Hello,

We fit out survey ships. One of our customers, a charting institute, needs a towed side-scan sonar vehicle so that its ship can map shelf seabed at passage speed. We expect to order one a year.

The vehicle is towed at up to 12 knots and works down to 300 m. Its sonar runs at 180 kHz and reaches 750 m to each side. It must resolve 2 m along the track at that range and leave no blind strip underneath. It also carries our 38 kHz echo sounder (160 mm across, 9 kg), an altimeter, a Doppler log, a turbidity sensor, a position beacon and a recovery light.

The ship's armoured cable is 17 mm across. Its five cores bring 375 V DC for 400 W, a data pair and an earth. It may pull 20 kN at the vehicle, and in turns it leads up to 15 degrees to either side. The cable is short, so the vehicle must pull down with at least 11 kN at 12 knots. The crew must be able to change that pull between runs, on deck and with hand tools. Under way, the ship corrects pitch and roll, and a full correction must reverse within 3 s.

On deck the vehicle stands by itself within 4.6 m by 2.25 m, and 1.0 m high with the cable fitting laid down. The crane allows 800 kg. The electronics must come out on deck without taking the vehicle off its cable.

The maker is a general machining and sheet-metal shop. Nothing two metres long fits its lathe, and its anodising bath ends at two metres.

Regards

# The design

## What the tow asks for

At 12 knots (6.17 m/s) the dynamic pressure is 0.5 × 1,025 × 6.17² = 19.5 kPa. At 300 m the sea presses with 30 bar. The cable pulls with 20 kN and can lean far forward and to the side.

The resolution sets the length. At 180 kHz the wavelength is 8.3 mm, and 2 m at 750 m needs an array of 0.886 × 0.0083 × 750 / 2 = 2.8 m. I run the arrays the whole length of the hull, 3.70 m, which gives 1.5 m.

## Four choices that shape the vehicle

| Question | Option | At the brief's limits | Result |
|---|---|---|---|
| Pulling down | Dead weight | 11 kN in water takes about 1,290 kg of steel | over 800 kg |
| | Wing, 2.0 m span | 1.37 m² does it at 10 degrees | chosen |
| Changing the pull | Powered wing | 2,000 N m, 50 times a flap's load | too much drive |
| | Wing pinned on deck | two bolts and a jack screw | chosen |
| Electronics | One tube, about 240 mm across | fills the centre, where the tow load comes down | rejected |
| | Two tubes, 170 mm across | leave 160 mm between them for the pylon | chosen |
| Flap drive | On the hinge line | 90 mm drive on a 25 mm fin | rejected |
| | In the hull, with crank and link | keeps the 90 mm drive off the fin | chosen |

Two aluminium channels run the length of the hull, with 13 frames on them. A steel pylon stands on three of the frames and carries both wing and tow point. The largest forces therefore meet in the pylon, and the hull hangs from it.

## Seeing sideways and straight down

Each side array looks 30 degrees down. Its rows are 8 mm wide, which gives a fan of 0.886 × 8.3/8 rad, or 53 degrees. That leaves the seabed below 56 degrees unseen. Four quarter-circle transducers, two at each end, face from horizontal to 83 degrees down. The edges of their beams must close the last 7 degrees on each side.

The array sections lie on a 1.5 mm elastic bed, so their long aluminium backing can grow without stretching them.

## Carrying 20 kN in any direction

The cable's armour is potted in a cone. A barrel and fork lead the pull to a 35 mm pin, and the lug below rocks on a 30 mm fore-and-aft pin. A side lead then swings the fitting and bends nothing until the lug meets its stop.

- Tow pin bushes: 20,000 / (35 × 23) = 25 MPa.
- Fork beside the pin: 20,000 / 680 mm² = 29 MPa.
- A roll bush takes at most 15.3 kN when the pull leans: 15,300 / (30 × 20) = 26 MPa.

The lug rocks 20 degrees each way. This follows 15 degrees of side lead until the cable leans 42 degrees forward. Beyond that, the bell mouth bends the cable by up to 16 degrees on a 350 mm radius.

## A wing set by hand

The wing's underside is the more curved. A thin-wing estimate at 10 degrees gives 0.65 × 19.5 × 1.37 = 17 kN. The hull shades the middle, so I count on 13 kN.

The spar must bear the full 17 kN: half of it bends the 80 × 15 mm tube with 8.5 kN × 0.48 m / 42,600 mm³ = 96 MPa. The wing stops at 10 degrees, as 15 would overload the tow above 9.5 knots. Five index holes set it from 0 in steps of 2.5. They lie in two rows, and the nearer one, at a radius of 275 mm, is the worse. If one bolt takes the whole 2,000 N m there, it carries 7.3 kN. With that load 8.8 mm out from the rib, its 16.9 mm thread root bends with 135 MPa.

## Flaps and their drives

Two fins rise outwards at 50 degrees, and an arch with stays closes them into a ring. Their flaps move together for pitch and against each other for roll. Bolt-on tabs take the steady moment that each wing setting brings.

Half the dynamic pressure on a flap gives 10 kPa × 0.313 × 0.158² / 2 = 39 N m, so I design for 40.

- Motor and gearhead: 0.25 × 300 × 0.7 = 52 N m, limited to 40.
- At the flap: (40 − 1.5 for seals) × 70/50 × 0.9 = 48.5 N m. This is the lowest value, at mid-travel; the levers gain towards both ends.
- Front output bearing at the 45 N m peak: 1.03 kN at the link × 96/32 = 3.1 kN, of 5.0 static.
- At 1,400 rpm the crank turns 28 degrees a second. It covers the 57 degrees that 40 degrees of flap need in 2.0 s.

A brake on the motor shaft slips before a blow can overload the gearhead.

## Housings the lathe cannot hold

The tubes are 2,030 mm long, too long to bore for seals. Short end rings are turned on their own and welded on, with the seal seat well away from the weld. At 30 bar the 8 mm wall carries 3 × 85/8 = 32 MPa. Elastic buckling would take 2.2 × 193,000 × (8/170)³ = 44 MPa of sea pressure, so the wall would yield first, at about 205 × 8/85 = 19 MPa, or 190 bar. Depth alone would allow a thinner wall.

Frame and arc rib leave 176 mm ways for the 170 mm front caps. With the nose, drag stays and tail fairing off, the plugs drawn and the aft cap's leads unplugged, each front cap draws out forward with its whole rack.

## Pieces for one vehicle a year

No moulding tool pays at this volume. Plate is cut and drilled, and the nose needs only a plug.

| Pieces | Material | Process | What it asks of the shape |
|---|---|---|---|
| Rails, array backings | 6061 | sawn, drilled, painted | too long to anodise |
| Frames, wing ribs | 6061 | cut from plate, drilled, anodised | flat, 10 or 20 mm |
| Fins, flaps | 6061 | milled, anodised | reamed hinge seats |
| Skins, deck, tail fairing | 5052 | cut, rolled where curved | single curvature |
| Pylon | 316 | cut, welded, then bored | bush seats bored after welding |
| Housings, caps | 316 | turned, welded | short rings |
| Tow fitting | 316 | turned, milled | no weld within the fitting |
| Drive bodies | 6061 | turned, anodised | seal seats free of holes |
| Nose | ASA | formed over a plug, trimmed | 3 degrees of draft |
| Skids | HDPE on 316 shoes | sawn, drilled | wide holes for growth |
| Liners, windows | CR rubber | cut | constant section |

Transducers, instruments, motors, gearheads, brakes, bearings, seals, connectors, pressure switches, converter and modem are bought.

## Leads, assembly and service

The tow lead leaves through the fork, loops to the pylon and unplugs there. From there 375 V goes into the port housing only, through a five-pin plug that fits no other port on the housings. A converter makes 48 V, and a link feeds the starboard housing.

Frames go on the rails first, then arrays, arcs and pylon. Drives, housings, fins, linkage cover and leads follow, then the deck, tail fairing, arch and stays. Wing, tow fitting and nose come last.

## Check against the brief

- 300 m: to be tested. The housings hold by calculation and are to be proved at 45 bar; the depth ratings of the sonar transducers, turbidity sensor, beacon, light, connectors and pressure switches are to be confirmed.
- 20 kN at 12 knots: to be tested, with at most 10 degrees of wing. Fork and bushes hold by calculation; the base, its bolts and the pylon's welds have still to be worked out and load-tested. If the hull shades nothing, the wing's 17 kN plus weight in water and drag could pass 20 kN; I must add these up before 10 degrees is released. The pylon has no setting beyond 10 degrees, as one slip with 12.5 or 15 would overload the tow at 12 knots; slow runs get less pull for it.
- 11 kN down: 13 kN expected, to be tested.
- Pull changed on deck: met. Spanners turn the two index bolts and the jack screw to any of five settings, and a key and spanner change the tabs to suit.
- 15 degree side lead: met by the lug up to 42 degrees of forward lean. Beyond that the bell mouth takes the cable's bend, but the lug's stop bends the fitting; the load on lug, fork and cross pin has to be calculated, then tested.
- Reversal in 3 s: met, 2.0 s.
- Resolution, 750 m reach and no blind strip: to be tested. At that range a ping takes 1 s and the vehicle advances 6.2 m, more than an array's length, so gap-free cover at 12 knots is missed: a sending row lights about its own 3.7 m at most. It must send a wider beam, heard in several beams side by side; what reach that costs, and from what height the end transducers close the strip underneath, have to be worked out.
- Instruments: all carried.
- Cable and supply: 17 mm and five cores met. Instruments and drives take about 170 W at full load; the whole 400 W budget is to be tested.
- Size: met, at 4.15 m over the handling bar, 2.01 m wide and 0.90 m high over the tabs, with the cable fitting laid forward. Laid aft, the fitting would reach 1.01 m.
- Mass: met, about 700 kg estimated.
- Standing on deck: met on a level deck, on skids 310 mm wide overall. The heel at which it tips has yet to be found from its centre of mass. The winch must lay the tow fitting on its forward stop. Its weight holds it there with only 104 N m, so a 0.2 kN tug at its mouth, 500 mm from the pivot, could swing the heavy steel over onto someone's hand. A strap round its barrel, hooked to an eye ahead of the pylon, adds 2 kN × 0.23 m = 460 N m, and the tug must then reach 1.1 kN. The strap is to come with the vehicle, though the model so far has only its eye, and goes on while the cable is slack. Its 2 kN weak link parts before the cable lifts the vehicle's 7 kN, so a forgotten strap can't bend the fitting.
- Electronics out on the cable: met, once the nose, tail fairing and drag stays are off.
- One a year, in this shop: met but for the spar and perhaps the nose. At 1,983 mm the spar leaves only 17 mm in the anodising bath, which is to be tested. Whether the shop can heat and form the nose's 15 mm ASA sheet, or must buy it formed, is to be asked. Much edge-breaking is done by hand.

Weak spots: fingers can reach the cranks past their cover, so software must keep the brakes on out of water. Whatever the software does, a pressure switch moulded into each drive's lead also cuts its 48 V in air and down to 2 m of water, which applies the brake. For flap tests on deck, a lead with a hold-to-run button takes that lead's place; it is meant to be supplied too, but isn't in the model yet. The choice of tabs for each wing angle rests on estimates until a tow trial.

I have yet to bring the sending beam into the model below, and I won't order the side arrays before it is worked out.

design.py (build123d, millimetres) builds the pieces and their assembly, and ends with product, the parts list, where each made piece names the folder of its shop programs. Its other words: bodies: what moves as one, the first standing still; joins: how the copies of a body hold; joints: a tree, each at 0 in the pose drawn; stops: copies that meet at the end of a range; loops: pins that close a linkage; couples: gears, screws, belts and cables; followers: pushed along until they touch; order: each copy with the way it comes from, and how far; show: about six seconds of the product at work; yearly: how many are made in a year; spec: the ratings, loads, sizes and flows of such a product; drives: what moves each axis; harnesses: wires and cables with their ends, holds and runs, cut to length. Part 1 of 6:

FILE: design.py
"""Towed long-range side-scan sonar vehicle. +x is port, +y aft; the origin lies under the tow pivot, level with the skids' soles."""
import math
from typing import NamedTuple

from build123d import *


X, Y, Z, ORIGIN = Vector(1, 0, 0), Vector(0, 1, 0), Vector(0, 0, 1), Vector(0, 0, 0)
PORT, STARBOARD = SIDES = (1, -1)
FORE, AFT = ENDS = (-1, 1)
SIDE_NAME = {PORT: "port", STARBOARD: "starboard"}


def sin(a):
    return math.sin(math.radians(a))


def cos(a):
    return math.cos(math.radians(a))


def tan(a):
    return math.tan(math.radians(a))


def polar(r, a):
    return Vector(r * cos(a), r * sin(a))


def at(origin, z=Z, x=None):
    return Plane(origin, x_dir=x, z_dir=z).location


def spot(place, x=0, y=0, z=0):
    return (place * Pos(x, y, z)).position


def way(place, x=0, y=0, z=0):
    return spot(place, x, y, z) - place.position


# ---------------------------------------------------------------- sizes
UNF_5_8 = 15.875  # 5/8-18 UNF, the thread of the wet-mate bulkhead connectors
PITCH = {3: 0.5, 4: 0.7, 5: 0.8, 6: 1, 8: 1.25, 10: 1.5, 12: 1.75, 14: 2, 16: 2, 20: 2.5, UNF_5_8: 1.411}
TAP_DRILL = {3: 2.5, 4: 3.3, 5: 4.2, 6: 5, 8: 6.8, 10: 8.5, 12: 10.2, 16: 14, 20: 17.5, UNF_5_8: 14.5}
CLEARANCE = {3: 3.4, 4: 4.5, 5: 5.5, 6: 6.6, 8: 9, 10: 11, 12: 13.5, 16: 17.5}
LEAD_IN, SLIP = 0.5, 0.2
EDGE_BREAK = 0.3  # on the cut edges of sheet and plate that the crew's hands meet

# Rails, frames, skids and belly
HULL_FRONT, HULL_AFT = -1728, 1970
RAIL_IN, RAIL_OUT, RAIL_BOTTOM, RAIL_TOP, RAIL_WALL = 95, 155, 40, 120, 10
RAIL_BOLT_X, END_BOLT_X, TRAY_SCREW_X, RAIL_PLAY = 112, (108, 132), 120, 0.6
FRAME_T, HOOK_Z, SHOULDER_Z, MAST_HALF, MAST_TOP, MAST_SCREW_X = 20, 26, 185, 40, 326, 22
WINDOW, WINDOW_Z, MAST_CLIP_Z = (110, 90), 115, 318
BAND_STATIONS = (-1345, -845, -350, 135, 365, 820)
BEACON_STATION, PYLON_STATION, STROBE_STATION = MAST_STATIONS = (-1070, -120, 640)
SADDLE_STATIONS = sorted((*BAND_STATIONS, *MAST_STATIONS))
END_STATIONS, END_FRAME_TOP = (HULL_FRONT + FRAME_T / 2, HULL_AFT - FRAME_T / 2), 165
FIN_STATION, DRIVE_STATION, FIN_FRAME_TOP, TAIL_FRAME_HALF, TAIL_CLIP_X = 1540, 1700, 330, 189, 145
STATIONS = (*SADDLE_STATIONS, FIN_STATION, DRIVE_STATION)
SKID_W, SHOE_T, SKID_FRONT, SKID_LENGTH, SKID_SCREWS, SKID_PITCH = 35, 10, -1745, 3680, 10, 392
SKID_X, SKID_Y, SKID_RAKE = RAIL_OUT - SKID_W / 2, SKID_FRONT + SKID_LENGTH / 2, 30
SHOE_HOLE = 10  # ISO 273 coarse for M8, which takes up the pitch's error over the shoe's length
BELLY_T, BELLY_W, BELLY_LENGTH, BELLY_Y, BELLY_SCREW_X = 8, 237, 3690, 121, 106
GROWTH = 10  # slots and wide holes let the long plastic pieces shrink and grow by this much
BELLY_SCREW_Y = [-1625 + 218 * k for k in range(17)]
SOUNDER_AT, SOUNDER_D, SOUNDER_PCD, SENSOR_FACE_Z = (0, -1545), 160, 110, 28
ALTIMETER_AT, ALTIMETER_D, DOPPLER_AT, DOPPLER_D = (0, -715), 80, (-20, 283), 112
SENSOR_RIM, SENSOR_FLANGE, SENSOR_TOP = 14, 12, 95
ANODE, ANODE_PITCH, RAIL_ANODE_Y = (30, 220, 15), DRIVE_STATION - FIN_STATION, 1400  # the rails' anodes lie in the open bay behind the tail fairing
BUTTON_ANODE_D, BUTTON_ANODE_H = 30, 12  # one on each group that bushes or anodising cut off from the hull
TRIM, TRIM_Y, TRIM_Z, TRIM_PITCH = (50, 196, 62), (-1530, -1208, -958), 81, 120  # they bring the weight under the tow pivot

# Side arrays
ARRAY_BACK, ARRAY_TILT, BACKING_W, BACKING_T, ARRAY_SCREW_U = (195, 75), 30, 100, 10, 40
ARRAY_LENGTH, ARRAY_Y = HULL_AFT - HULL_FRONT - 2, (HULL_AFT + HULL_FRONT) / 2
ARRAY_FACE_W, ARRAY_FACE_H, ARRAY_FACE_WALL, ARRAY_SEAM, SEAM_DEPTH = 60, 14, 4, 4, 2
SECTIONS, POTTING_T, POTTING_END = 12, 1, 8  # each transducer listens in 12 sections, and is potted all round
ROW_W, ROW_T, ROW_U = 8, 7, 12  # one row sends and one listens; 8 mm at 180 kHz gives a fan of 53 degrees
BED_T, RIBBON_W, RIBBON_T = 1.5, 8, 2  # the sections lie apart on an elastic bed, joined only by their flat lead, so the backing grows without stretching them
ARRAY_STATIONS = (*END_STATIONS, *BAND_STATIONS, FIN_STATION)
BOOT_D, BOOT_H, ARRAY_BOOT_Y, ARRAY_LEAD_Y = 20, 18, -1490, -1560  # where each transducer's lead leaves, and where it passes the nose tray
BOOT_HOLE, BOOT_COLLAR_D, BOOT_COLLAR_H = 24, 34, 3  # resin fills the hole round each boot, and a collar behind it
LEAD_D, LINK_LEAD_D, SONAR_LEAD_D = 6.2, 8.1, 9

# Transducer arcs
ARC_X, ARC_Z, ARC_R, ARC_W, ARC_START, ARC_INSIDE = 52, 322, 288, 142, 7, 248
ARC_FACE_T, ARC_CERAMIC_T, ARC_WEB_T, ARC_RIB_T, ARC_CAP_T, ARC_RIM = 6, 5, 4, 12, 3, 4
ARC_RIB_R = ARC_R - ARC_FACE_T - ARC_CERAMIC_T - ARC_WEB_T
ARC_TAB_HALF, ARC_TAB_Z, ARC_BOOT_ANGLE = 83, 15, 38
ARC_BOLTS = [(s * x, z) for s in SIDES for x, z in ((45, 142), (195, 134))]
CHIN_T, CHIN_SCREW_X, CHIN_TOP = 10, 45, ARC_Z - ARC_RIB_R
CHIN_NOTCH, CHIN_EDGE_SCREW_X = (36, 24), 20  # the notches clear the handling bar's nuts
CHIN_GAP = 1  # the plate ends short of the end frame, so that the arc's back rib seats there first
BAR_D, BAR_HALF, BAR_Z, BAR_REACH, BAR_BEND, BAR_TAIL, BAR_THREAD = 16, 55, 35, 160, 25, 30, 50
OPTICAL_AT, OPTICAL_D, OPTICAL_LENGTH, SENSOR_NUT_H = (-105, 125), 63, 105, 6

# Fairings
COVER_T, NOSE_T, SKIRT_Z = 4, 6.2, 138  # the nose's wall is what 15 mm sheet thins to over the plug
COVER_TOP, NOSE_TOP = MAST_TOP + COVER_T, MAST_TOP + NOSE_T
NOSE_AFT, NOSE_LENGTH, NOSE_HALF, NOSE_TAPER, NOSE_DRAFT = -1320, 570, 268, 4, 3
NOSE_PLAN_R, NOSE_CROWN_R, TONGUE_HALF, TONGUE_Z = 120, 95, 125, 15
OPENING_Z, OPENING_R, OPENING_AFT, BAR_SLOT = 170, 45, -383, 22
NOSE_SCREW_Y, NOSE_SCREW_Z, TONGUE_SCREW = (-1555, -1645), 184, (75, 40)
NOSE_VENT, NOSE_VENT_D, NOSE_VENT_ANGLE = (179, -526, 297), 5, 40  # air leaves by a hole in each shoulder, which looks this far out and up
SPACER_D, SPACER_WALL = 12, 2.5
NOSE_TRAY_FRONT, NOSE_TRAY_LENGTH, TRAY_T, TRAY_BEND = -1690, 250, 6, 12
CLEAT_W, CLEAT_T, CLEAT_TOP, CLEAT_PITCH = 120, 16, 12, 50  # the cleats come off with the nose, and leave the racks' way free
TAIL_TRAY_FRONT, TAIL_TRAY_LENGTH, TAIL_TRAY_EAR, TRAY_MARGIN = 912, 358, 98, 25
DECK_FRONT, DECK_AFT, DECK_HALF = -1318, 836, 150
DECK_STATIONS, DECK_SEAM, DECK_SLOT_FRONT, DECK_NOTCH = BAND_STATIONS[1:3], 1, -200, (100, 215, 345)
DECK_SCREWS = [(67, y) for y in (-145, -35, 75, 185, 390)]  # they hold the deck down under the wing's suction
LEDGE_T, LEDGE_OUT, LEDGE_AFT, LEDGE_NOTCH = 10, 78, 405, 16  # the notches let a key down to the bands' screws
TAIL_COVER_FRONT, TAIL_COVER_LENGTH, TAIL_COVER_HALF, TAIL_COVER_R, TAIL_COVER_TAPER = 838, 575, 260, 90, -3
TAIL_COVER_RAKE, TAIL_SCREW_Y, TAIL_SCREW_Z = 115, (925, 1250), 223
BEACON_D, BEACON_LENGTH, BEACON_TILT, BEACON_X, BEACON_CLIPS = 70, 200, 21, -85, (55, 160)
STROBE_LENGTH, CLIP_W, CLIP_T, CLIP_TAB = 290, 14, 2, 3
STROBE_CLIPS, MOUNT_T, MOUNT_SPAN, MOUNT_FOOT, MOUNT_BEND, MOUNT_RAMP = (-70, 70), 6, (-105, 36), 44, 10, 180
STRAP_EYE_FOOT, STRAP_EYE_HALF, STRAP_EYE_BEND, STRAP_EYE_LEG, STRAP_EYE_Z, STRAP_EYE_D = (-14, 8), 35, 6, 30, 26, 14  # on deck a strap with a 2 kN weak link holds the tow fitting down here

# Pressure housings
HOUSING_X, HOUSING_Z, HOUSING_D, HOUSING_WALL = 165, 230, 170, 8
HOUSING_END = {FORE: -1380, AFT: 850}
RING_LENGTH, RING_CONE, SEAL_BORE, CAP_FLANGE, CAP_PLUG = 100, 38, 140, 20, 34  # the weld's shrinkage dies out before the plug's seat
RING_SPIGOT, RING_PLAY, RING_MOUTH = 8, 0.5, 150  # the spigot centres the ring in the tube and backs the weld's root
ROOT_FACE, ROOT_LAND, WELD_BEVEL = 1.5, 4, 50  # the groove of the girth weld
CAP_WAY_D = HOUSING_D + 6  # frame and rib leave this way for a fore cap, which draws straight out with its rack
TUBE_LENGTH = HOUSING_END[AFT] - HOUSING_END[FORE] - 2 * RING_LENGTH
CAP_CORD, CAP_GROOVES = 5.33, [(131.4, -15.3, -9), (131.4, -27.3, -21)]  # root, from, to
CAP_PCD, PORT_R, PORT_ANGLES = 155, 45, (180, 120, 60, 0)  # ports count from inboard
CONNECTOR_THREAD, CONNECTOR_HEX, CONNECTOR_H, PLUG_SEAT, PLUG_LENGTH = 19, 8, 28, 10, 55
SWITCH_D, SWITCH_LENGTH = 34, 60  # the pressure switch moulded in behind each drive's plug
LINER_T, LINER_FROM, LINER_SWEEP = 3, 213, 87
BAND_W, BAND_T, BAND_LEAN, BAND_LEG = 25, 0.8, 17, 35
SLEEVE_D, SLEEVE_WALL, SLEEVE_LENGTH, LUG_D, LUG_LENGTH, LUG_DROP, EAR_R = 14, 2.5, 25, 16, 50, 74, 17
BAND_R = HOUSING_D / 2 - 0.15  # the screw seats on its spacer when the band is drawn 0.5 tight: 2.8 kN, of the 4.1 at which it yields
BAND_SPACER_LENGTH = 24
BAND_SCREW_R = BAND_R + BAND_T + SLEEVE_D / 2
RACK_Z, RACK_T, RACK_HALF, RACK_LIP, RACK_BEND, RACK_FOOT_Y = -32, 3, 58, 38, 4, -1336
GUIDE_Y, GUIDE_T, GUIDE_WINDOW, GUIDE_CORNER, GUIDE_SCREW_X, RACK_TONGUE = 800, 20, 116, 6.5, 12, 80  # a ring holds the rack's aft end all round
FOOT_SCREWS, FOOT_R, FOOT_CHAMFER, RACK_SCREW_X, STANDOFF_H, BOARD_T = [(-14, -52), (14, -52)], SEAL_BORE / 2 - 0.3, 3, 32, 8, 1.6
PROBE_Y, PROBE_HEAD, PROBE_REACH = (-1310, 781), 6, 40  # the leak probes end 2 over the floor of the end rings
EARTH_AT, EARTH_RING_T = (0, -18), 0.8
BOARD_W, BOARD_MARGIN, CARD_LENGTH, FILTER_LENGTH = 96, 5, 300, 120
SONAR_Y, MODEM_Y, FILTER_Y, CONVERTER_Y, CONTROL_Y = (-1110, -750), -100, 110, 330, 622
CONVERTER, MODEM, UNIT_EAR, UNIT_EAR_T = (64, 150, 26), (64, 100, 26), 14, 3
RACK_TIES, SOCKET_H = [-1280 + 250 * k for k in range(9)], 10

# Pylon and wing; the wing's sizes count from the spar's axis
PYLON_T, PYLON_FRONT, PYLON_AFT, PYLON_BOTTOM, PYLON_TOP, PYLON_NOSE_R = 10, -165, 385, 205, 527, 30
PYLON_SLOPE, PYLON_BOLT_Z, PYLON_NOSE_T = (125, 57), (235, 285), 3
PYLON_CAP_T, PYLON_CAP_TOP, PYLON_CAP_FROM = 20, 502, 52  # one cap before the spar and one behind it carry the tow base
PYLON_TOOLING = [(-70, 260), (250, 260), (-90, 460), (110, 460)]  # the plate is screwed down here for boring
PYLON_STATIONS, PYLON_IN = (PYLON_STATION, *BAND_STATIONS[3:5]), MAST_HALF + SLIP
PYLON_X, PYLON_HALF = PYLON_IN + PYLON_T / 2, PYLON_IN + PYLON_T
SPAR_Y, SPAR_Z, SPAR_D, SPAR_WALL, SPAR_SEAT, SPAR_FLANGE, SPAR_PLAY = 5, 458, 80, 15, 90, 104, 0.8
WING_ROOT, WING_TIP, END_PLATE_T, SKIN_T, BOND = 54, 992, 8, 2, 0.1
RIB_X, RIB_T, END_RIB_T, RIB_AFT = (97, 318, 540, 762), 10, 20, 440
ROOT_RIB_X, TIP_RIB_X = WING_ROOT + END_RIB_T / 2, WING_TIP - END_RIB_T / 2
WING_NOSE, WING_NOSE_R, WING_TAIL, WING_TAIL_T = Vector(-107, 6), 63, Vector(515, 5), 5
UPPER, LOWER = 1, -1
WING_FLARE, EDGE_SCREW_ANGLES = {UPPER: 2, LOWER: 10}, (-58, 0, 58)
EDGE_TILT = (WING_FLARE[LOWER] - WING_FLARE[UPPER]) / 2
RIB_WINDOWS, FLOOD_D, FLOOD_Y, SKIN_SCREW_Y = [((110, -2), 80), ((275, -2), 60)], 12, 60, (-85, 390)
END_PLATE_R, END_PLATE_AFT, END_PLATE_H = 67, 525, 226
END_PLATE_SCREWS = [(-65, 10), (70, -25), (335, 20), (335, -8)]
TIE_PIN_AT, TIE_PIN_D, TIE_PIN_LENGTH, TIE_PIN_FLAT, TIE_PIN_PLAY = Vector(195, -28), 30, 183, 11, 0.25
WING_RANGE = 10  # at 12 knots, the rated 20 kN of tow load allows no more
JACK_PAD, JACK_PAD_Y, JACK_PAD_Z = (50, 10), 210, 400  # a jack screw in the tie pin stands on this pad and carries the wing while it is set
INDEX_ROWS, INDEX_D, HORN_R = {(295, -100): (0, 5, 10), (256, -100): (2.5, 7.5)}, 16, 24
INDEX_M, INDEX_THREAD, INDEX_LENGTH, INDEX_TAPER, INDEX_HEAD, INDEX_HEAD_H = 20, 27, 43, 4, 30, 12
WING_ANODE_AT = (216, -100)

# Tow fitting; the barrel's sizes count from the pivot
TOW_Z, TOW_LEAN = 586, 5
TOW_FORWARD, TOW_AFT = 70, 45  # on deck the winch lays the barrel down forward, where its weight holds it with 104 N m; on the aft stop it lies with 78
TOW_BASE, TOW_BASE_R, TOW_BOLT_X, TOW_BOLT_Y = (78, 260, 45), 8, 27, (78, 114)
TOW_BOLTS = [(s * TOW_BOLT_X, e * y) for e in ENDS for y in TOW_BOLT_Y for s in SIDES]
TOW_LUG_T, TOW_LUG_HALF, TOW_LUG_R, TOW_BUSH_D, TOW_PIN_D, BUSH_RIM = 20, 60, 56, 39, 35, 2
ROLL_DROP, ROLL_RANGE = 60, 20  # the lug rocks on a cross pin under the pivot, so a side lead bends nothing
ROLL_PIN_D, ROLL_PIN_FROM, ROLL_BUSH_D, ROLL_BUSH_LENGTH, ROLL_FLANGE = 30, -92, 34, 20, 42  # 20 kN loads a bush with 26 MPa at most
HUB_D, HUB_FILLET, LUG_FILLET, ROCKER_HALF, ROCKER_TOP = 46, 9.5, 2, 35, 19  # the lug's hub has a rocker on each side
ROLL_STOP, BASE_WINDOW_W, BASE_WINDOW_R = 4, 65, 9.5  # the rockers land on the sides of the base's window, this far under the cross pin
ROLL_LOCK_D, ROLL_LOCK_LENGTH, ROLL_LOCK_Y = 8, 70, sum(TOW_BOLT_Y) / 2
ROLL_Z, WET_PLAY = TOW_Z - ROLL_DROP, 0.15
NECK_D, BARREL_D, FORK_END, FORK_SLOT, FORK_FLOOR, CONE_FROM, CONE_TO = 70, 120, -36, 24.6, 52, 62, 133
BARREL_TOP, SOCKET_TOP, BARREL_THREAD, BARREL_PITCH, BARREL_SPIGOT = 315, 500, 100, 3, 32  # M100 x 3
PILOT_D, PILOT_LENGTH, LOCK_SCREW_IN = 95.6, 23, 8  # a set screw on each plain pilot locks the thread
CONE_D, CONE_LENGTH, TOW_CABLE_D, TOW_CABLE_TOP, SOCKET_BORE = 64, 110, 17, 640, 22  # potted armour
BELL_R, BELL_LENGTH = 350, 100  # the bell mouth bends the cable on 20 diameters, up to 16 degrees any way
FORK_BORE, FORK_BORE_FLOOR, LEAD_EXIT_Z, LEAD_EXIT_ANGLE, LEAD_EXIT_D, LEAD_BUSH = 40, 105, 135, 30, 14, (58, 82)
TOW_LEAD_D, LEAD_CLIP_Z = 10, 485
RECEPTACLE_AT, RECEPTACLE_TAB = (30, -181, 365), (32, 32, 8)  # the tow cable unplugs here
PIN_HEAD_D, PIN_HEAD_T, PIN_GRIP_D, PIN_GRIP, KEEPER_T = 45, 6, 26, 42, 5
PULL_RING_D, PULL_RING_WIRE, PULL_HOLE_D, PULL_HOLE_IN = 30, 1.6, 10, 9
KEEPER_SCREWS, KEEPER_TAIL, KEEPER_TAIL_D, PEG_D, PEG_LENGTH, PEG_DEPTH = [(0, -9), (0, 9)], 34, 20, 8, 20, 13  # the tail, on a peg in the fork, stops the pin turning
COLLAR_D, COLLAR_T, COLLAR_FROM, COLLAR_H, COLLAR_TURN, COLLAR_GAP, COLLAR_BEND = 178, 5, 326, 190, -28, 1, 7
COLLAR_HALF, COLLAR_EAR, COLLAR_EAR_H, COLLAR_SCREW_X, COLLAR_SCREW_Z = 123, 145, 58, 109, (46, 106, 166)
COLLAR_EAR_HOLE = (135, 180)
LINER_TOP, LINER_CHAMFER, LINER_PCD, LINER_MOUTH = 530, 12, 98, 72

# Tail; a fin's sizes count from the root of its hinge
FIN_ROOT, FIN_ANGLE, FIN_SPAN, FIN_T, TAIL_FRONT, TAIL_AFT = (220, 256), 50, 412, 25, 1444, 1968
HINGE_Y, FLAP_FROM, FLAP_TO, FLAP_GAP, FLAP_FLAT, FLAP_EDGE, FIN_ROUND = 1810, 50, 365, 7, 20, 4, 12
FLAP_CHORD, TAIL_CHORD, FLAP_PLAY, FLAP_RANGE = TAIL_AFT - HINGE_Y, TAIL_AFT - TAIL_FRONT, 1.2, 20
STOCK_D, STOCK_PLAY, STOCK_SEAT, STOCK_DEPTH, CROSS_PIN_D, FLAP_PINS = 18, 0.08, 20, 50, 6, (68, 88, 338)
FIN_BOLT_Z, FIN_ARM, FIN_ARM_DEPTH = (18, 55), 72, 38
FIN_PANEL, FIN_PANEL_AT, FIN_PANEL_R, FIN_PANEL_DEPTH = (145, 270), (1628, 210), 12, 1.5
FIN_ANODE_AT, TILLER_ANODE_R = (1620, 36), 36
KNUCKLE_SCREW_Y, KNUCKLE_SCREW, KNUCKLE_LEG, KNUCKLE_T = [1490 + 99 * k for k in range(5)], 25, 40, 5
ARCH_ANGLE, ARCH_TOP, ARCH_T, ARCH_BEND, ARCH_GAP = 118, 855, 5, 10, 3
TAB_FRONT, TAB_HALF, TAB_FOOT, TAB_CHORD, TAB_ANGLE = 1822, 92, 45, 100, 20  # the tabs hold the tail down against drag and the wing's upwash
TAB_PITCH, TAB_SCREW_X, TAB_SCREW_Y = 188, 60, TAB_FRONT + 14
TAB_X = (-TAB_PITCH, 0, TAB_PITCH)  # the middle one is fitted for 0 and 2.5 degrees of wing, the outer two for 5 and 7.5, all three for 10
TAB_SCREWS = [(x + s * TAB_SCREW_X, TAB_SCREW_Y) for x in TAB_X for s in SIDES]
CHEEK_X, CHEEK_T, CHEEK_Z, CHEEK_SCREW_Z, CHEEK_NOTCH = 210, 5, (136, 252), (152, 215), (1716, 1836, 190)
STAY_D, STAY_EYE, EYE_H, FORK_SET, FORK_NECK, FORK_LENGTH, STAY_THREAD, STAY_NUT_H = 10, 52, 22, 31, 26, 48, 30, 5
STAY_FLATS, STAY_AF = (33, 47), 8  # one end has a left-hand thread: a spanner on the flats draws each stay to 300 N
FORK_W, FORK_PIN_D, FORK_PIN_M, FORK_PIN_THREAD = 20, 8, 6, 11  # the forks' pins are shoulder screws ISO 7379
STRAKE_D, STRAKE_PITCH, STRAKE_LENGTH = 4, 70, 325  # cord wound round the stays that lie across the flow keeps them from strumming
STRAKES = [("Cross stay", -STRAKE_LENGTH - 1), ("Cross stay", 1), ("Upright stay", -STRAKE_LENGTH / 2 - 10)]
CROSS_STAY_Y, UPRIGHT_STAY_Y, DRAG_STAY_Y, ANCHOR_EYE_X, ANCHOR_T, ANCHOR_R = 1725, 1805, 1465, 174, 12, 14
ANCHOR_HALF, ANCHOR_FRONT = 100, 555  # the anchor reaches forward over a second frame, and carries the strobe there
TILLER_ARM, CRANK_ARM, ARM_T, ARM_HUB_D, ARM_EYE_D, TILLER_TOP, LINK_LENGTH = 70, 50, 15, 40, 22, -1.2, 105
STOP_PIN_D, STOP_PIN_LENGTH, STOP_PIN_R, STOP_PIN_ANGLE = 12, 40, 48, 58  # the crank meets them with the flap at about 25 degrees
BALL_D, BALL_W, ROD_END_H, LINK_ROD = 15.88, 12, 36, 60
GUARD_T, GUARD_Z, GUARD_AFT, GUARD_BEND, GUARD_FOOT, DRIVE_FRAME_TOP = 3, 350, CHEEK_NOTCH[1], 4, 30, 355  # the cover over cranks and links
GUARD_EDGE, GUARD_TONGUE, GUARD_SCREW_X, GUARD_SCREW_Y = [(272, 1790), (206, 1812)], 50, 80, 1858

# Flap drive; sizes count along the output shaft from the mounting face
DRIVE_D, DRIVE_SPIGOT, DRIVE_PCD, CAN_BORE, CAN_WALL, CAN_FROM, CAN_TO = 90, 50, 70, 80, 6, -45, -295
CAN_MOUTH, CAN_LAND, CAN_RAMP = 82, 9.5, 3  # the screw holes lie in a land that is wider than the O-ring
SHAFT_D, SHAFT_FROM, SHAFT_TO, BEARING_SEAT, ENCODER_FLOOR = 20, -110, 52, -8, -58
BEARING_W, BEARING_SPAN = 12, 32  # two 6004 bearings, 20 x 42 x 12, stand apart to carry the overhung crank
READER_D, READER_T, READER_PCD, READER_PILOT, ENCODER_GAP, ENCODER_RING_T = 58, 4.5, 51, 3, 0.5, 5
SEAL_D, SEAL_W, SEAL_WALL, SEAL_SEAT, SPIGOT_END = 35, 7, -5, -1.5, 23
OUTER_SEAL_D, SUPPORT_SEAT, SUPPORT_T = 40, 6.5, 3  # the outer seal stands on a ring, and the ring on a shoulder of its own
GEAR_FRONT, GEAR_BACK, GEAR_D, GEAR_FLANGE, GEAR_PCD, GEAR_RATIO, PINION_FROM = -82, -160, 56, 8, 72, 300, -140
MOTOR_D, MOTOR_BACK, MOTOR_PCD, STACK_FROM, STACK_TO, MOTOR_LEAD_Z, TAIL_BEARING = 64, -196, 57, -176, -168, -165, -192
BRAKE_D, BRAKE_LENGTH, BRAKE_PCD, DRIVER_D, DRIVER_FLAT, DRIVER_POST = 46, 25, 40, 74, 31, 35
CAN_SCREW_IN, DRIVE_CAP_T, DRIVE_CAP_PLUG, CAN_CORD, DRIVE_VENT_AT, DRIVE_ANODE_AT = 5, 10, 22, 2.62, (0, 26), (-29, 0)
KEY_W, KEY_LENGTH, KEY_SEAT, KEY_Z, ROTOR_FLAT = 6, 22, 3.5, (36.5, -96), 2.5
MOTOR_LEAD_ANGLES = {"phases": 180, "hall": 0}


# ---------------------------------------------------------------- features
class Bore(NamedTuple):
    """A drilled hole: its mouth, its way, the drill and its full depth, then the tap, countersink or reamer."""
    at: Vector
    along: Vector
    d: float
    depth: float
    tap: float = 0
    thread: float = 0
    sink: float = 0
    ream: float = 0


def tapped(mouth, along, m, thread):
    return Bore(Vector(mouth), along, TAP_DRILL[m], thread + 3 * PITCH[m], m, thread)


def tapped_through(mouth, along, m, wall):
    return tapped(mouth, along, m, wall + 2.5 * PITCH[m])


def drilled(mouth, along, d, wall):
    return Bore(Vector(mouth), along, d, wall + 1)


def clearance(mouth, along, m, wall, sunk=False):
    return Bore(Vector(mouth), along, CLEARANCE[m], wall + 1, sink=2.24 * m if sunk else 0)


def reamed(mouth, along, d, depth):
    return Bore(Vector(mouth), along, d - 0.25, depth + 1, ream=d)


def lathe_solid(outline):
    """The solid of revolution about z of an outline of (diameter, z)."""
    return Solid.revolve(Face(Wire.make_polygon([(d / 2, 0, z) for d, z in outline])), 360, Axis.Z)


def drill(holes):
    for h in holes:
        d = h.ream or h.d
        mouth = [(h.tap, -1), (h.tap, h.thread), (d, h.thread)] if h.tap else [(h.sink, -1), (h.sink, 0), (d, (h.sink - d) / 2)] if h.sink else [(d, -1)]
        add(at(h.at, h.along) * lathe_solid([(0, -1), *mouth, (d, h.depth), (0, h.depth + 0.3 * d)]), mode=Mode.SUBTRACT)


def turn(outside, inside=None, grooves=()):
    """A turned body. outside and inside are (diameter, z) with z rising; a groove is (root, from, to), inside if it has a fourth size, its bore."""
    inside = inside or [(0, outside[0][1]), (0, outside[-1][1])]
    with BuildSketch(Plane.XZ) as section:
        Polygon(*[(d / 2, z) for d, z in [*outside, *inside[::-1]]], align=None)
        for root, z0, z1, *bore in grooves:
            r0, r1 = (bore[0] / 2 - 1, root / 2) if bore else (root / 2, root)
            Polygon((r0, z0), (r1, z0), (r1, z1), (r0, z1), align=None, mode=Mode.SUBTRACT)
    revolve(section.sketch, Axis.Z)


def chamfered(d, z0, z1, c=LEAD_IN):
    """The outline of a plain round with both ends chamfered; a negative c opens the mouths of a bore."""
    return [(d - 2 * c, z0), (d, z0 + abs(c)), (d, z1 - abs(c)), (d - 2 * c, z1)]


def disc(d, z0, z1, centre=(0, 0), mode=Mode.ADD):
    with Locations((*centre, (z0 + z1) / 2)):
        Cylinder(d / 2, abs(z1 - z0), mode=mode)


def hollow(d, z0, z1, centre=(0, 0)):
    disc(d, z0, z1, centre, Mode.SUBTRACT)


def block(x, y, z, mode=Mode.ADD):
    with Locations((sum(x) / 2, sum(y) / 2, sum(z) / 2)):
        Box(*(abs(b - a) for a, b in (x, y, z)), mode=mode)


def hexagon(af, z0, z1, mode=Mode.ADD):
    with BuildSketch(Plane.XY.offset(z0)) as section:
        RegularPolygon(af / 2, 6, major_radius=False)
    extrude(section.sketch, z1 - z0, mode=mode)


def circles(points, d, mode=Mode.SUBTRACT):
    with Locations(*points):
        Circle(d / 2, mode=mode)


def bolt_circle(d, count, start=0):
    return [tuple(polar(d / 2, start + 360 * k / count))[:2] for k in range(count)]


def symmetric(half):
    """A closed outline from its port half, listed from the bottom up."""
    Polygon(*half, *[(-x, z) for x, z in half[::-1]], align=None)


def lever(hub_d, eye_d, arm, t):
    """A plate that tapers from a hub to an eye on the x axis."""
    lean = math.degrees(math.acos((hub_d - eye_d) / 2 / arm))
    hub, eye = [[Vector(x, 0) + polar(d / 2, a) for a in (lean, far, -lean)] for x, d, far in ((0, hub_d, 180), (arm, eye_d, 0))]
    with BuildSketch() as outline:
        with BuildLine():
            ThreePointArc(*hub)
            ThreePointArc(*eye)
            Line(hub[0], eye[0])
            Line(hub[2], eye[2])
        make_face()
    extrude(outline.sketch, t, dir=Z)


def strip(plane, start, heading, t, moves):
    """The section of bent sheet, which lies left of its path. A move is a straight length or (angle, inside radius)."""
    under, over, p = [], [], Vector(start)
    for move in moves:
        if isinstance(move, tuple):
            angle, r = move
            arm = r + t if angle > 0 else -r
            centre = p + polar(arm, heading + 90)
            for edges, radius in ((under, arm), (over, arm - t)):
                edges.append(Edge.make_three_point_arc(*[centre + polar(radius, heading - 90 + angle * f) for f in (0, 0.5, 1)]))
            heading += angle
            p = centre + polar(arm, heading - 90)
        else:
            q, lift = p + polar(move, heading), polar(t, heading + 90)
            under.append(Edge.make_line(p, q))
            over.append(Edge.make_line(p + lift, q + lift))
            p = q
    ends = [Edge.make_line(under[0] @ 0, over[0] @ 0), Edge.make_line(under[-1] @ 1, over[-1] @ 1)]
    return plane * Face(Wire([*under, ends[1], *over[::-1], ends[0]]))


def curved(plane, r, t, start, sweep):
    """The section of sheet rolled about the plane's origin to the inside radius r."""
    return strip(plane, polar(r + t, start), start + 90, t, [(sweep, r)])


def tapered_sheet(half, taper, length, z, t, moves):
    """A flat panel that widens aft by the taper, with the same bends along both sides."""
    with BuildSketch(Plane.XY.offset(z)) as panel:
        symmetric([(half, 0), (half + length * tan(taper), length)])
    extrude(panel.sketch, t, dir=Z)
    edge = Vector(sin(taper), cos(taper))
    side = extrude(strip(Plane((half, 0, z), edge.cross(Z), -edge), (0, 0), 0, t, moves), length / cos(taper), dir=edge)
    mirror(side, Plane.YZ)


def edges_broken(blank, t, open_d=math.inf):
    """A piece of sheet, t thick, chamfered on both faces along its cut outline and round its holes of open_d or more."""
    with BuildPart() as piece:
        add(blank)
        normals, wires = {}, []
        for face in piece.faces():
            for edge in face.edges():
                normals.setdefault(edge, []).append(face.normal_at(edge @ 0.5))
            if 2 * face.area > t * face.outer_wire().length:
                wires += [face.outer_wire(), *[wire for wire in face.inner_wires() if wire.length > 3 * open_d]]
        chamfer([edge for wire in wires for edge in wire.edges() if abs(normals[edge][0].dot(normals[edge][-1])) < 0.5], EDGE_BREAK)
    return piece.part


def xz(p):
    return p.X, p.Z


# ---------------------------------------------------------------- where the groups stand
def array_place(side):
    face = Vector(side * cos(ARRAY_TILT), 0, -sin(ARRAY_TILT))
    return at((side * ARRAY_BACK[0], ARRAY_Y, ARRAY_BACK[1]), face, Y.cross(face))


def arc_place(end):
    return Pos(0, HULL_FRONT, 0) if end == FORE else Pos(0, HULL_AFT, 0) * Rot(Z=180)


def quarter_place(end, side):
    return arc_place(end) * Pos(0, -ARC_W / 2, ARC_Z) * Rot(Z=0 if side == -end else 180) * Pos(ARC_X, 0, 0)


def housing_place(side):
    return Pos(side * HOUSING_X, 0, HOUSING_Z)


def cap_place(side, end):
    return housing_place(side) * at(Y * HOUSING_END[end], Y * end, X * -end)


def port_place(side, end, k):
    return cap_place(side, end) * Pos(-end * side * PORT_R * cos(PORT_ANGLES[k]), PORT_R * sin(PORT_ANGLES[k]), CAP_FLANGE)


def rack_place(side, y, z=0):
    return housing_place(side) * Pos(0, y, RACK_Z + RACK_T + z)


def band_place(side, y):
    return housing_place(side) * Pos(0, y, 0) * Rot(Z=0 if side == PORT else 180)


def fin_place(side):
    span = Vector(side * cos(FIN_ANGLE), 0, sin(FIN_ANGLE))
    return at((side * FIN_ROOT[0], HINGE_Y, FIN_ROOT[1]), span, Y.cross(span))


def fin_inside(side, y, span):
    """A place on a fin's inner face; z points inboard."""
    return at(spot(fin_place(side), -side * FIN_T / 2, y - HINGE_Y, span), way(fin_place(side), x=-side), Y)


def arch_inside(side, y, rise):
    """A place on the inner face of the arch's leg; z points inboard."""
    leg = Vector(side * cos(ARCH_ANGLE), 0, sin(ARCH_ANGLE))
    return at(fin_inside(side, y, FIN_SPAN + ARCH_GAP).position + leg * rise, leg.cross(Y) * side, Y)


def tiller_ball(side):
    return fin_place(side) * Pos(0, -TILLER_ARM, TILLER_TOP - ARM_T - BALL_W / 2)


def crank_ball(side):
    return at(spot(tiller_ball(side), x=-side * LINK_LENGTH), Y, way(fin_place(side), z=1))


def drive_place(side):
    axis = spot(crank_ball(side), x=-CRANK_ARM)
    return at((axis.X, DRIVE_STATION - FRAME_T / 2, axis.Z), Y, way(fin_place(side), z=1))


def nose_half(y, z, inset=0):
    return NOSE_HALF - inset + (HOUSING_Z - z) * tan(NOSE_DRAFT) + y * tan(NOSE_TAPER)


def nose_front(z, inset=0):
    return inset - NOSE_LENGTH - (HOUSING_Z - z) * tan(NOSE_DRAFT)


WING = Pos(0, SPAR_Y, SPAR_Z)
TOW = Pos(0, 0, TOW_Z) * Rot(X=TOW_LEAN)
COLLAR = TOW * Pos(0, 0, COLLAR_FROM) * Rot(Z=COLLAR_TURN)
LEAD_EXIT = at(Z * LEAD_EXIT_Z, Vector(sin(LEAD_EXIT_ANGLE), 0, -cos(LEAD_EXIT_ANGLE)), Y)
TOW_PIN = TOW * at(ORIGIN, X, Z)
LEAD_CLIP_SEATS = [at((s * PYLON_X, PYLON_FRONT, LEAD_CLIP_Z), -Y, X) for s in SIDES]
EARTH_SEAT = cap_place(PORT, FORE) * at((*EARTH_AT, -CAP_PLUG), -Z, X)
BAND_ENDS = {"inner": Pos(-BAND_SCREW_R, 0, SHOULDER_Z - HOUSING_Z), "outer": Rot(Y=BAND_LEAN) * Pos(BAND_SCREW_R, 0, -BAND_LEG)}
BAND_LUG = BAND_ENDS["outer"] * Pos(0, 0, BAND_LEG - LUG_DROP)
BAND_SEAT = BAND_ENDS["outer"] * Pos(0, 0, -BAND_SPACER_LENGTH)
BEACON_MOUNT = Pos(0, BEACON_STATION, COVER_TOP)
BEACON_RAMP = Pos(0, -MOUNT_FOOT / 2, MOUNT_T + MOUNT_BEND) * Rot(X=-BEACON_TILT) * Pos(BEACON_X, 0, -MOUNT_BEND)
STROBE_SEAT = Pos(BEACON_X, STROBE_STATION, COVER_TOP + ANCHOR_T)
NOSE_SIDE_SEATS = [at((s * nose_half(y - NOSE_AFT, NOSE_SCREW_Z), y, NOSE_SCREW_Z), Vector(s, -tan(NOSE_TAPER), tan(NOSE_DRAFT))) for s in SIDES for y in NOSE_SCREW_Y]
CLEAT_Y, CLEAT_SCREW_Z = sum(NOSE_SCREW_Y) / 2, (NOSE_SCREW_Z - RAIL_TOP - TRAY_T - NOSE_T * sin(NOSE_DRAFT)) / cos(NOSE_DRAFT)
CLEATS = [Pos(s * nose_half(CLEAT_Y - NOSE_AFT, NOSE_SCREW_Z), CLEAT_Y, NOSE_SCREW_Z) * Rot(Z=90 - s * (90 + NOSE_TAPER)) * Rot(Y=-NOSE_DRAFT) * Pos(-NOSE_T, 0, -CLEAT_SCREW_Z) for s in SIDES]
CLEAT_FOOT = Rot(Y=NOSE_DRAFT)
CLEAT_SEATS = [CLEAT_FOOT * Pos(-CLEAT_T / 2, e * CLEAT_PITCH / 2, 0) for e in ENDS]
TONGUE_SEATS = [at((s * TONGUE_SCREW[0], NOSE_AFT + nose_front(TONGUE_SCREW[1]), TONGUE_SCREW[1]), Vector(0, -1, tan(NOSE_DRAFT)), X) for s in SIDES]
CHIN_SEATS = [at((s * CHIN_SCREW_X, HULL_FRONT - ARC_RIB_T / 2, CHIN_TOP + BOND - CHIN_T), -Z) for s in SIDES]
CHIN_EDGE_SEATS = [at((s * CHIN_EDGE_SCREW_X, HULL_FRONT - ARC_W, CHIN_TOP + BOND - CHIN_T / 2), -Y) for s in SIDES]
SPACER_LENGTH = (HULL_FRONT - ARC_W - TONGUE_SEATS[0].position.Y) / cos(NOSE_DRAFT) - NOSE_T
TAIL_COVER_SIDE = TAIL_COVER_HALF - TAIL_COVER_R + TAIL_COVER_R / cos(TAIL_COVER_TAPER)
TAIL_SIDE_SEATS = [at((s * (TAIL_COVER_SIDE + (y - TAIL_COVER_FRONT) * tan(TAIL_COVER_TAPER)), y, TAIL_SCREW_Z), Vector(s, -tan(TAIL_COVER_TAPER), 0)) for s in SIDES for y in TAIL_SCREW_Y]
TRAY_SCREW_Y = [front + y for front, length in ((NOSE_TRAY_FRONT, NOSE_TRAY_LENGTH), (TAIL_TRAY_FRONT, TAIL_TRAY_LENGTH)) for y in (TRAY_MARGIN, length - TRAY_MARGIN)]
SKID_SCREW_Y = [(k - (SKID_SCREWS - 1) / 2) * SKID_PITCH for k in range(SKID_SCREWS)]


# ---------------------------------------------------------------- frame
def rail_holes(side):
    bolts = [*[(RAIL_BOLT_X, y, CLEARANCE[10], 17.5) for y in STATIONS], *[(x, y, 8.5, 14) for x in END_BOLT_X for y in END_STATIONS]]  # each goes in through the lower flange
    return [*[drilled((side * x, y, RAIL_TOP), -Z, d, RAIL_WALL) for x, y, d, _ in bolts],
            *[drilled((side * x, y, RAIL_BOTTOM), Z, access, RAIL_WALL) for x, y, _, access in bolts],
            *[clearance((side * RAIL_OUT, y + e * TRIM_PITCH / 2, TRIM_Z), X * -side, 8, RAIL_WALL) for y in TRIM_Y for e in ENDS],
            *[tapped_through((side * SKID_X, SKID_Y + y, RAIL_BOTTOM), Z, 8, RAIL_WALL) for y in SKID_SCREW_Y],
            *[tapped_through((side * BELLY_SCREW_X, y, RAIL_BOTTOM), Z, 6, RAIL_WALL) for y in BELLY_SCREW_Y],
            *[tapped_through((side * TRAY_SCREW_X, y, RAIL_TOP), -Z, 6, RAIL_WALL) for y in (*TRAY_SCREW_Y, GUARD_SCREW_Y, RAIL_ANODE_Y - ANODE_PITCH / 2, RAIL_ANODE_Y + ANODE_PITCH / 2)]]


def make_port_rail():
    with BuildPart() as rail:
        block((RAIL_IN, RAIL_OUT), (HULL_FRONT, HULL_AFT), (RAIL_BOTTOM, RAIL_TOP))
        block((RAIL_IN, RAIL_OUT - RAIL_WALL), (HULL_FRONT, HULL_AFT), (RAIL_BOTTOM + RAIL_WALL, RAIL_TOP - RAIL_WALL), Mode.SUBTRACT)
        drill(rail_holes(PORT))
    return rail.part


def make_starboard_rail():
    with BuildPart() as rail:
        add(make_port_rail())
        mirror(about=Plane.YZ, mode=Mode.REPLACE)
    return rail.part


FRAME_FOOT = [(RAIL_IN - RAIL_PLAY, RAIL_BOTTOM), (RAIL_IN - RAIL_PLAY, RAIL_TOP), (RAIL_OUT + RAIL_PLAY, RAIL_TOP), (RAIL_OUT + RAIL_PLAY, HOOK_Z),
              (ARRAY_BACK[0] - (ARRAY_BACK[1] - HOOK_Z) * tan(ARRAY_TILT), HOOK_Z), xz(spot(array_place(PORT), x=-BACKING_W / 2))]
ARRAY_SEAT_HOLES = [tapped(spot(array_place(s), u, -ARRAY_Y), way(array_place(s), z=-1), 6, 12) for s in SIDES for u in (-ARRAY_SCREW_U, ARRAY_SCREW_U)]
RAIL_SEAT_HOLES = [tapped((s * RAIL_BOLT_X, 0, RAIL_TOP), Z, 10, 23) for s in SIDES]
MAST_FRAME_HOLES = [*RAIL_SEAT_HOLES,
                    *[tapped((s * MAST_SCREW_X, 0, MAST_TOP), -Z, 6, 16) for s in SIDES],
                    *[tapped((s * MAST_HALF, 0, z), X * -s, 10, 23) for s in SIDES for z in PYLON_BOLT_Z],
                    *[tapped((s * MAST_HALF, 0, MAST_CLIP_Z), X * -s, 5, 9) for s in SIDES]]
SADDLE_FRAME_HOLES = [*ARRAY_SEAT_HOLES, *MAST_FRAME_HOLES,
                      *[tapped((s * (HOUSING_X - BAND_SCREW_R), 0, SHOULDER_Z), -Z, 8, 20) for s in SIDES],
                      *[drilled(spot(band_place(s, 0) * BAND_LUG) - Y * FRAME_T / 2, Y, LUG_D + 0.25, FRAME_T) for s in SIDES],
                      *[clearance(spot(band_place(s, 0) * BAND_LUG, z=EAR_R), way(band_place(s, 0) * BAND_LUG, z=-1), 8, EAR_R - 3) for s in SIDES]]
END_FRAME_HOLES = [*ARRAY_SEAT_HOLES, *[tapped((s * x, 0, RAIL_TOP), Z, 8, 18) for s in SIDES for x in END_BOLT_X],
                   *[clearance((x, -FRAME_T / 2, z), Y, 8, FRAME_T) for x, z in ARC_BOLTS]]
STERN_FRAME_HOLES = [*END_FRAME_HOLES, *[tapped((s * CHEEK_X, 0, CHEEK_SCREW_Z[0]), X * -s, 6, 14) for s in SIDES]]
END_FRAME_OUTLINE = [*FRAME_FOOT, (CHEEK_X, CHEEK_Z[0]), (CHEEK_X, END_FRAME_TOP)]
HOUSING_AXES = [(s * HOUSING_X, HOUSING_Z) for s in SIDES]
TAIL_SEAT_HOLES = [*RAIL_SEAT_HOLES, *[tapped((s * CHEEK_X, 0, z), X * -s, 6, 14) for s in SIDES for z in CHEEK_SCREW_Z],
                   *[tapped(fin_inside(s, 0, z).position, way(fin_inside(s, 0, z), z=1), 10, 23) for s in SIDES for z in FIN_BOLT_Z]]
FIN_FRAME_HOLES = [*ARRAY_SEAT_HOLES, *TAIL_SEAT_HOLES, *[tapped((s * TAIL_CLIP_X, 0, FIN_FRAME_TOP), -Z, 5, 9) for s in SIDES]]
DRIVE_BOLTS = bolt_circle(DRIVE_PCD, 4)
STOP_PINS = [drive_place(s) * Pos(polar(STOP_PIN_R, e * STOP_PIN_ANGLE)) for s in SIDES for e in ENDS]
DRIVE_FRAME_HOLES = [*TAIL_SEAT_HOLES, tapped((0, 0, DRIVE_FRAME_TOP), -Z, 8, 19), *[drilled(p.position - Y * DRIVE_STATION, Y, STOP_PIN_D, FRAME_T) for p in STOP_PINS],
                     *[tapped((s * TAIL_CLIP_X, 0, DRIVE_FRAME_TOP), -Z, 5, 9) for s in SIDES], *[tapped((s * GUARD_SCREW_X, 0, GUARD_Z), -Z, 6, 10) for s in SIDES],
                     *[clearance(spot(drive_place(s), *p) - Y * DRIVE_STATION, Y, 8, FRAME_T) for s in SIDES for p in DRIVE_BOLTS]]


def saddle_frame_blank():
    lug_x, lug_z = xz(spot(band_place(PORT, 0) * BAND_LUG))
    with BuildPart() as frame:
        with BuildSketch(Plane.XZ):
            symmetric([*FRAME_FOOT, (lug_x, lug_z), (lug_x, lug_z + EAR_R - 2), (HOUSING_X + MAST_HALF, SHOULDER_Z), (MAST_HALF, SHOULDER_Z), (MAST_HALF, MAST_TOP)])
            circles([(s * lug_x, lug_z) for s in SIDES], 2 * EAR_R, Mode.ADD)
            for s in SIDES:
                with Locations(xz(spot(band_place(s, 0) * BAND_SEAT, z=EAR_R / 2))):
                    Rectangle(SLEEVE_D + 4, EAR_R, rotation=-s * BAND_LEAN, mode=Mode.SUBTRACT)
            circles(HOUSING_AXES, HOUSING_D + 2 * LINER_T)
            with Locations((0, WINDOW_Z)):
                RectangleRounded(*WINDOW, 15, mode=Mode.SUBTRACT)
        extrude(amount=FRAME_T / 2, both=True)
        drill(SADDLE_FRAME_HOLES)
    return frame.part


def make_saddle_frame():
    return edges_broken(saddle_frame_blank(), FRAME_T)

def make_window_grommet():
    with BuildPart() as grommet:  # lines the one window that a lead passes
        with BuildSketch(Plane.XZ):
            RectangleRounded(*WINDOW, 15)
            offset(amount=-LINER_T, mode=Mode.SUBTRACT)
        extrude(amount=FRAME_T / 2 + 2.5, both=True)
    return grommet.part


def make_mast_frame():
    with BuildPart() as frame:
        with BuildSketch(Plane.XZ):
            symmetric([*FRAME_FOOT[:2], (RAIL_OUT, RAIL_TOP), (RAIL_OUT, SHOULDER_Z), (MAST_HALF, SHOULDER_Z), (MAST_HALF, MAST_TOP)])
            circles(HOUSING_AXES, HOUSING_D + 2 * LINER_T)
            with Locations((0, WINDOW_Z)):
                RectangleRounded(*WINDOW, 15, mode=Mode.SUBTRACT)
        extrude(amount=FRAME_T / 2, both=True)
        drill(MAST_FRAME_HOLES)
    return frame.part


def end_frame_blank():
    with BuildPart() as frame:
        with BuildSketch(Plane.XZ):
            symmetric(END_FRAME_OUTLINE)
            circles(HOUSING_AXES, CAP_WAY_D)
        extrude(amount=FRAME_T / 2, both=True)
        drill(END_FRAME_HOLES)
    return frame.part


def make_end_frame():
    return edges_broken(end_frame_blank(), FRAME_T)


def stern_frame_blank():
    with BuildPart() as frame:
        with BuildSketch(Plane.XZ):
            symmetric(END_FRAME_OUTLINE)
        extrude(amount=FRAME_T / 2, both=True)
        drill(STERN_FRAME_HOLES)
    return frame.part


def make_stern_frame():
    return edges_broken(stern_frame_blank(), FRAME_T)


def tail_frame(top, drive_hole, holes):
    arm = fin_inside(PORT, 0, FIN_ARM)
    heel = fin_inside(PORT, 0, 0).position
    with BuildPart() as frame:
        with BuildSketch(Plane.XZ):
            symmetric([*FRAME_FOOT, (CHEEK_X, CHEEK_Z[0]), (CHEEK_X, heel.Z - (heel.X - CHEEK_X) * tan(FIN_ANGLE)), xz(arm.position), xz(spot(arm, z=FIN_ARM_DEPTH)), *top])
            circles([xz(drive_place(s).position) for s in SIDES], drive_hole)
            with Locations((0, WINDOW_Z)):
                RectangleRounded(*WINDOW, 15, mode=Mode.SUBTRACT)
        extrude(amount=FRAME_T / 2, both=True)
        drill(holes)
    return frame.part


def fin_frame_blank():
    return tail_frame([(TAIL_FRAME_HALF, FIN_FRAME_TOP)], DRIVE_D + 6, FIN_FRAME_HOLES)


def make_fin_frame():
    return edges_broken(fin_frame_blank(), FRAME_T)


def drive_frame_blank():
    outer, inner = [GUARD_SCREW_X + s * (GUARD_TONGUE / 2 + 2) for s in SIDES]
    top = [(TAIL_FRAME_HALF, DRIVE_FRAME_TOP), (outer, DRIVE_FRAME_TOP), (outer, GUARD_Z), (inner, GUARD_Z), (inner, DRIVE_FRAME_TOP)]
    return tail_frame(top, DRIVE_SPIGOT + 2 * SLIP, DRIVE_FRAME_HOLES)


def make_drive_frame():
    return edges_broken(drive_frame_blank(), FRAME_T)


SKID_H = RAIL_BOTTOM - SHOE_T
SHOE_HOLES = [clearance((0, y, 0), Z, 8, SHOE_T, sunk=True)._replace(d=SHOE_HOLE) for y in SKID_SCREW_Y]
SKID_HOLES = [drilled((0, y, SHOE_T), Z, 10 + GROWTH, SKID_H) for y in SKID_SCREW_Y]


def runner(z0, z1, holes):
    with BuildPart() as bar:
        with BuildSketch(Plane.YZ):
            symmetric([(SKID_LENGTH / 2 + z * tan(SKID_RAKE), z) for z in (z0, z1)])
        extrude(amount=SKID_W / 2, both=True)
        drill(holes)
    return bar.part


def make_skid():
    return runner(SHOE_T, RAIL_BOTTOM, SKID_HOLES)


def make_skid_shoe():
    return runner(0, SHOE_T, SHOE_HOLES)


def sensor_screws(d):
    return bolt_circle(d + SENSOR_RIM + 3, 4, 45)


BELLY_PLATE_HOLES = [clearance((x + u, y + v, 0), Z, 5, BELLY_T) for (x, y), d in ((ALTIMETER_AT, ALTIMETER_D), (DOPPLER_AT, DOPPLER_D)) for u, v in sensor_screws(d)]


def make_belly_plate():
    with BuildPart() as plate:
        with BuildSketch():
            with Locations((0, BELLY_Y)):
                RectangleRounded(BELLY_W, BELLY_LENGTH, 5)
            for centre, d in ((SOUNDER_AT, SOUNDER_D + GROWTH), (ALTIMETER_AT, ALTIMETER_D + 1), (DOPPLER_AT, DOPPLER_D + 1)):
                circles([centre], d)
            with Locations(*[(s * BELLY_SCREW_X, y) for s in SIDES for y in BELLY_SCREW_Y]):
                SlotCenterToCenter(GROWTH, 7.5, rotation=90, mode=Mode.SUBTRACT)
        extrude(amount=BELLY_T)
        drill(BELLY_PLATE_HOLES)
    return plate.part


def tray_screws(length):
    return [(s * TRAY_SCREW_X, y) for s in SIDES for y in (TRAY_MARGIN, length - TRAY_MARGIN)]


def nose_tray_blank():
    sounder = SOUNDER_AT[1] - NOSE_TRAY_FRONT
    with BuildPart() as tray:
        with BuildSketch(Plane.XY.offset(RAIL_TOP)) as outline:
            symmetric([(nose_half(NOSE_TRAY_FRONT + y - NOSE_AFT, RAIL_TOP, NOSE_T), y) for y in (0, NOSE_TRAY_LENGTH)])
            fillet(outline.vertices(), 10)
            circles([*tray_screws(NOSE_TRAY_LENGTH), *[tuple(spot(cleat * p) - Y * NOSE_TRAY_FRONT)[:2] for cleat in CLEATS for p in CLEAT_SEATS]], CLEARANCE[6])
            circles([(0, sounder)], 50)
            circles([(x, sounder + y) for x, y in bolt_circle(SOUNDER_PCD, 4, 45)], CLEARANCE[8])
            circles([(s * ARRAY_BACK[0], ARRAY_LEAD_Y - NOSE_TRAY_FRONT) for s in SIDES], 44)
        extrude(amount=TRAY_T, dir=Z)
    return tray.part


def make_nose_tray():
    return edges_broken(nose_tray_blank(), TRAY_T)


FAIRING_CLEAT_HOLES = [*[tapped_through((0, (y - CLEAT_Y) / cos(NOSE_TAPER), CLEAT_SCREW_Z), -X, 6, CLEAT_T) for y in NOSE_SCREW_Y],
                       *[tapped(p.position, way(p, z=1), 6, 14) for p in CLEAT_SEATS]]
TAIL_TRAY_HOLES = [tapped_through(spot(p, z=-COVER_T) - Y * TAIL_TRAY_FRONT, way(p, z=-1), 6, TRAY_T) for p in TAIL_SIDE_SEATS]


def make_fairing_cleat():
    with BuildPart() as cleat:
        block((-CLEAT_T, 0), (-CLEAT_W / 2, CLEAT_W / 2), (-CLEAT_T, CLEAT_SCREW_Z + CLEAT_TOP))
        split(bisect_by=Plane(CLEAT_FOOT))
        drill(FAIRING_CLEAT_HOLES)
    return cleat.part


def make_tail_tray():
    """A tray across the rails whose turned-up sides carry the tail fairing."""
    half = TAIL_COVER_SIDE + (TAIL_TRAY_FRONT - TAIL_COVER_FRONT) * tan(TAIL_COVER_TAPER) - (COVER_T + TRAY_BEND + TRAY_T) / cos(TAIL_COVER_TAPER)
    with BuildPart() as tray:
        tapered_sheet(half, TAIL_COVER_TAPER, TAIL_TRAY_LENGTH, RAIL_TOP, TRAY_T, [(90, TRAY_BEND), TAIL_TRAY_EAR])
        with BuildSketch(Plane.XY.offset(RAIL_TOP)):
            circles(tray_screws(TAIL_TRAY_LENGTH), CLEARANCE[6], Mode.ADD)
            circles([(0, TAIL_TRAY_LENGTH / 2 + e * 80) for e in ENDS], 130, Mode.ADD)
        extrude(amount=TRAY_T, mode=Mode.SUBTRACT)
        drill(TAIL_TRAY_HOLES)
    return tray.part


# ---------------------------------------------------------------- arrays and arcs
ARRAY_BACKING_HOLES = [drilled((0, ARRAY_BOOT_Y - ARRAY_Y, BACKING_T), -Z, BOOT_HOLE, BACKING_T),
                       *[clearance((u, y - ARRAY_Y, BACKING_T), -Z, 6, BACKING_T, sunk=True) for y in ARRAY_STATIONS for u in (-ARRAY_SCREW_U, ARRAY_SCREW_U)]]
ARRAY_SPAN = (-ARRAY_LENGTH / 2, ARRAY_LENGTH / 2)
STAVE_HALF, STAVE_H = ARRAY_FACE_W / 2 - ARRAY_FACE_WALL, ARRAY_FACE_H - ARRAY_FACE_WALL
SECTION_LENGTH = ARRAY_LENGTH / SECTIONS
SECTION_Y = [(k - (SECTIONS - 1) / 2) * SECTION_LENGTH for k in range(SECTIONS)]
WINDOW_SPAN = tuple(e * (SECTION_LENGTH - ARRAY_SEAM) / 2 for e in ENDS)
BED_HALF, BED_SPAN = STAVE_HALF - POTTING_T, tuple(e * (ARRAY_LENGTH / 2 - POTTING_END) for e in ENDS)


def make_array_backing():
    with BuildPart() as bar:
        block((-BACKING_W / 2, BACKING_W / 2), ARRAY_SPAN, (0, BACKING_T))
        drill(ARRAY_BACKING_HOLES)
    return bar.part


def make_array_window():
    with BuildPart() as window:
        block((-ARRAY_FACE_W / 2, ARRAY_FACE_W / 2), WINDOW_SPAN, (0, ARRAY_FACE_H))
        block((-STAVE_HALF, STAVE_HALF), WINDOW_SPAN, (0, STAVE_H), Mode.SUBTRACT)
    return window.part


def make_array_bed():
    with BuildPart() as bed:
        block((-BED_HALF, BED_HALF), BED_SPAN, (0, BED_T))
        hollow(BOOT_HOLE, 0, BED_T, (0, ARRAY_BOOT_Y - ARRAY_Y))
    return bed.part


def make_array_stave():
    top, length = STAVE_H - POTTING_T, SECTION_LENGTH - 2 * POTTING_END
    with BuildPart() as stave:
        block((-RIBBON_W / 2, RIBBON_W / 2), BED_SPAN, (BED_T, BED_T + RIBBON_T))
        for y in SECTION_Y:
            block((-BED_HALF, BED_HALF), (y - length / 2, y + length / 2), (BED_T, top - ROW_T))
        with Locations(*[(s * ROW_U, y, top - ROW_T / 2) for s in SIDES for y in SECTION_Y]):
            Box(ROW_W, length, ROW_T)
        disc(BOOT_D, -BACKING_T - BOOT_H, BED_T, (0, ARRAY_BOOT_Y - ARRAY_Y))
    return stave.part
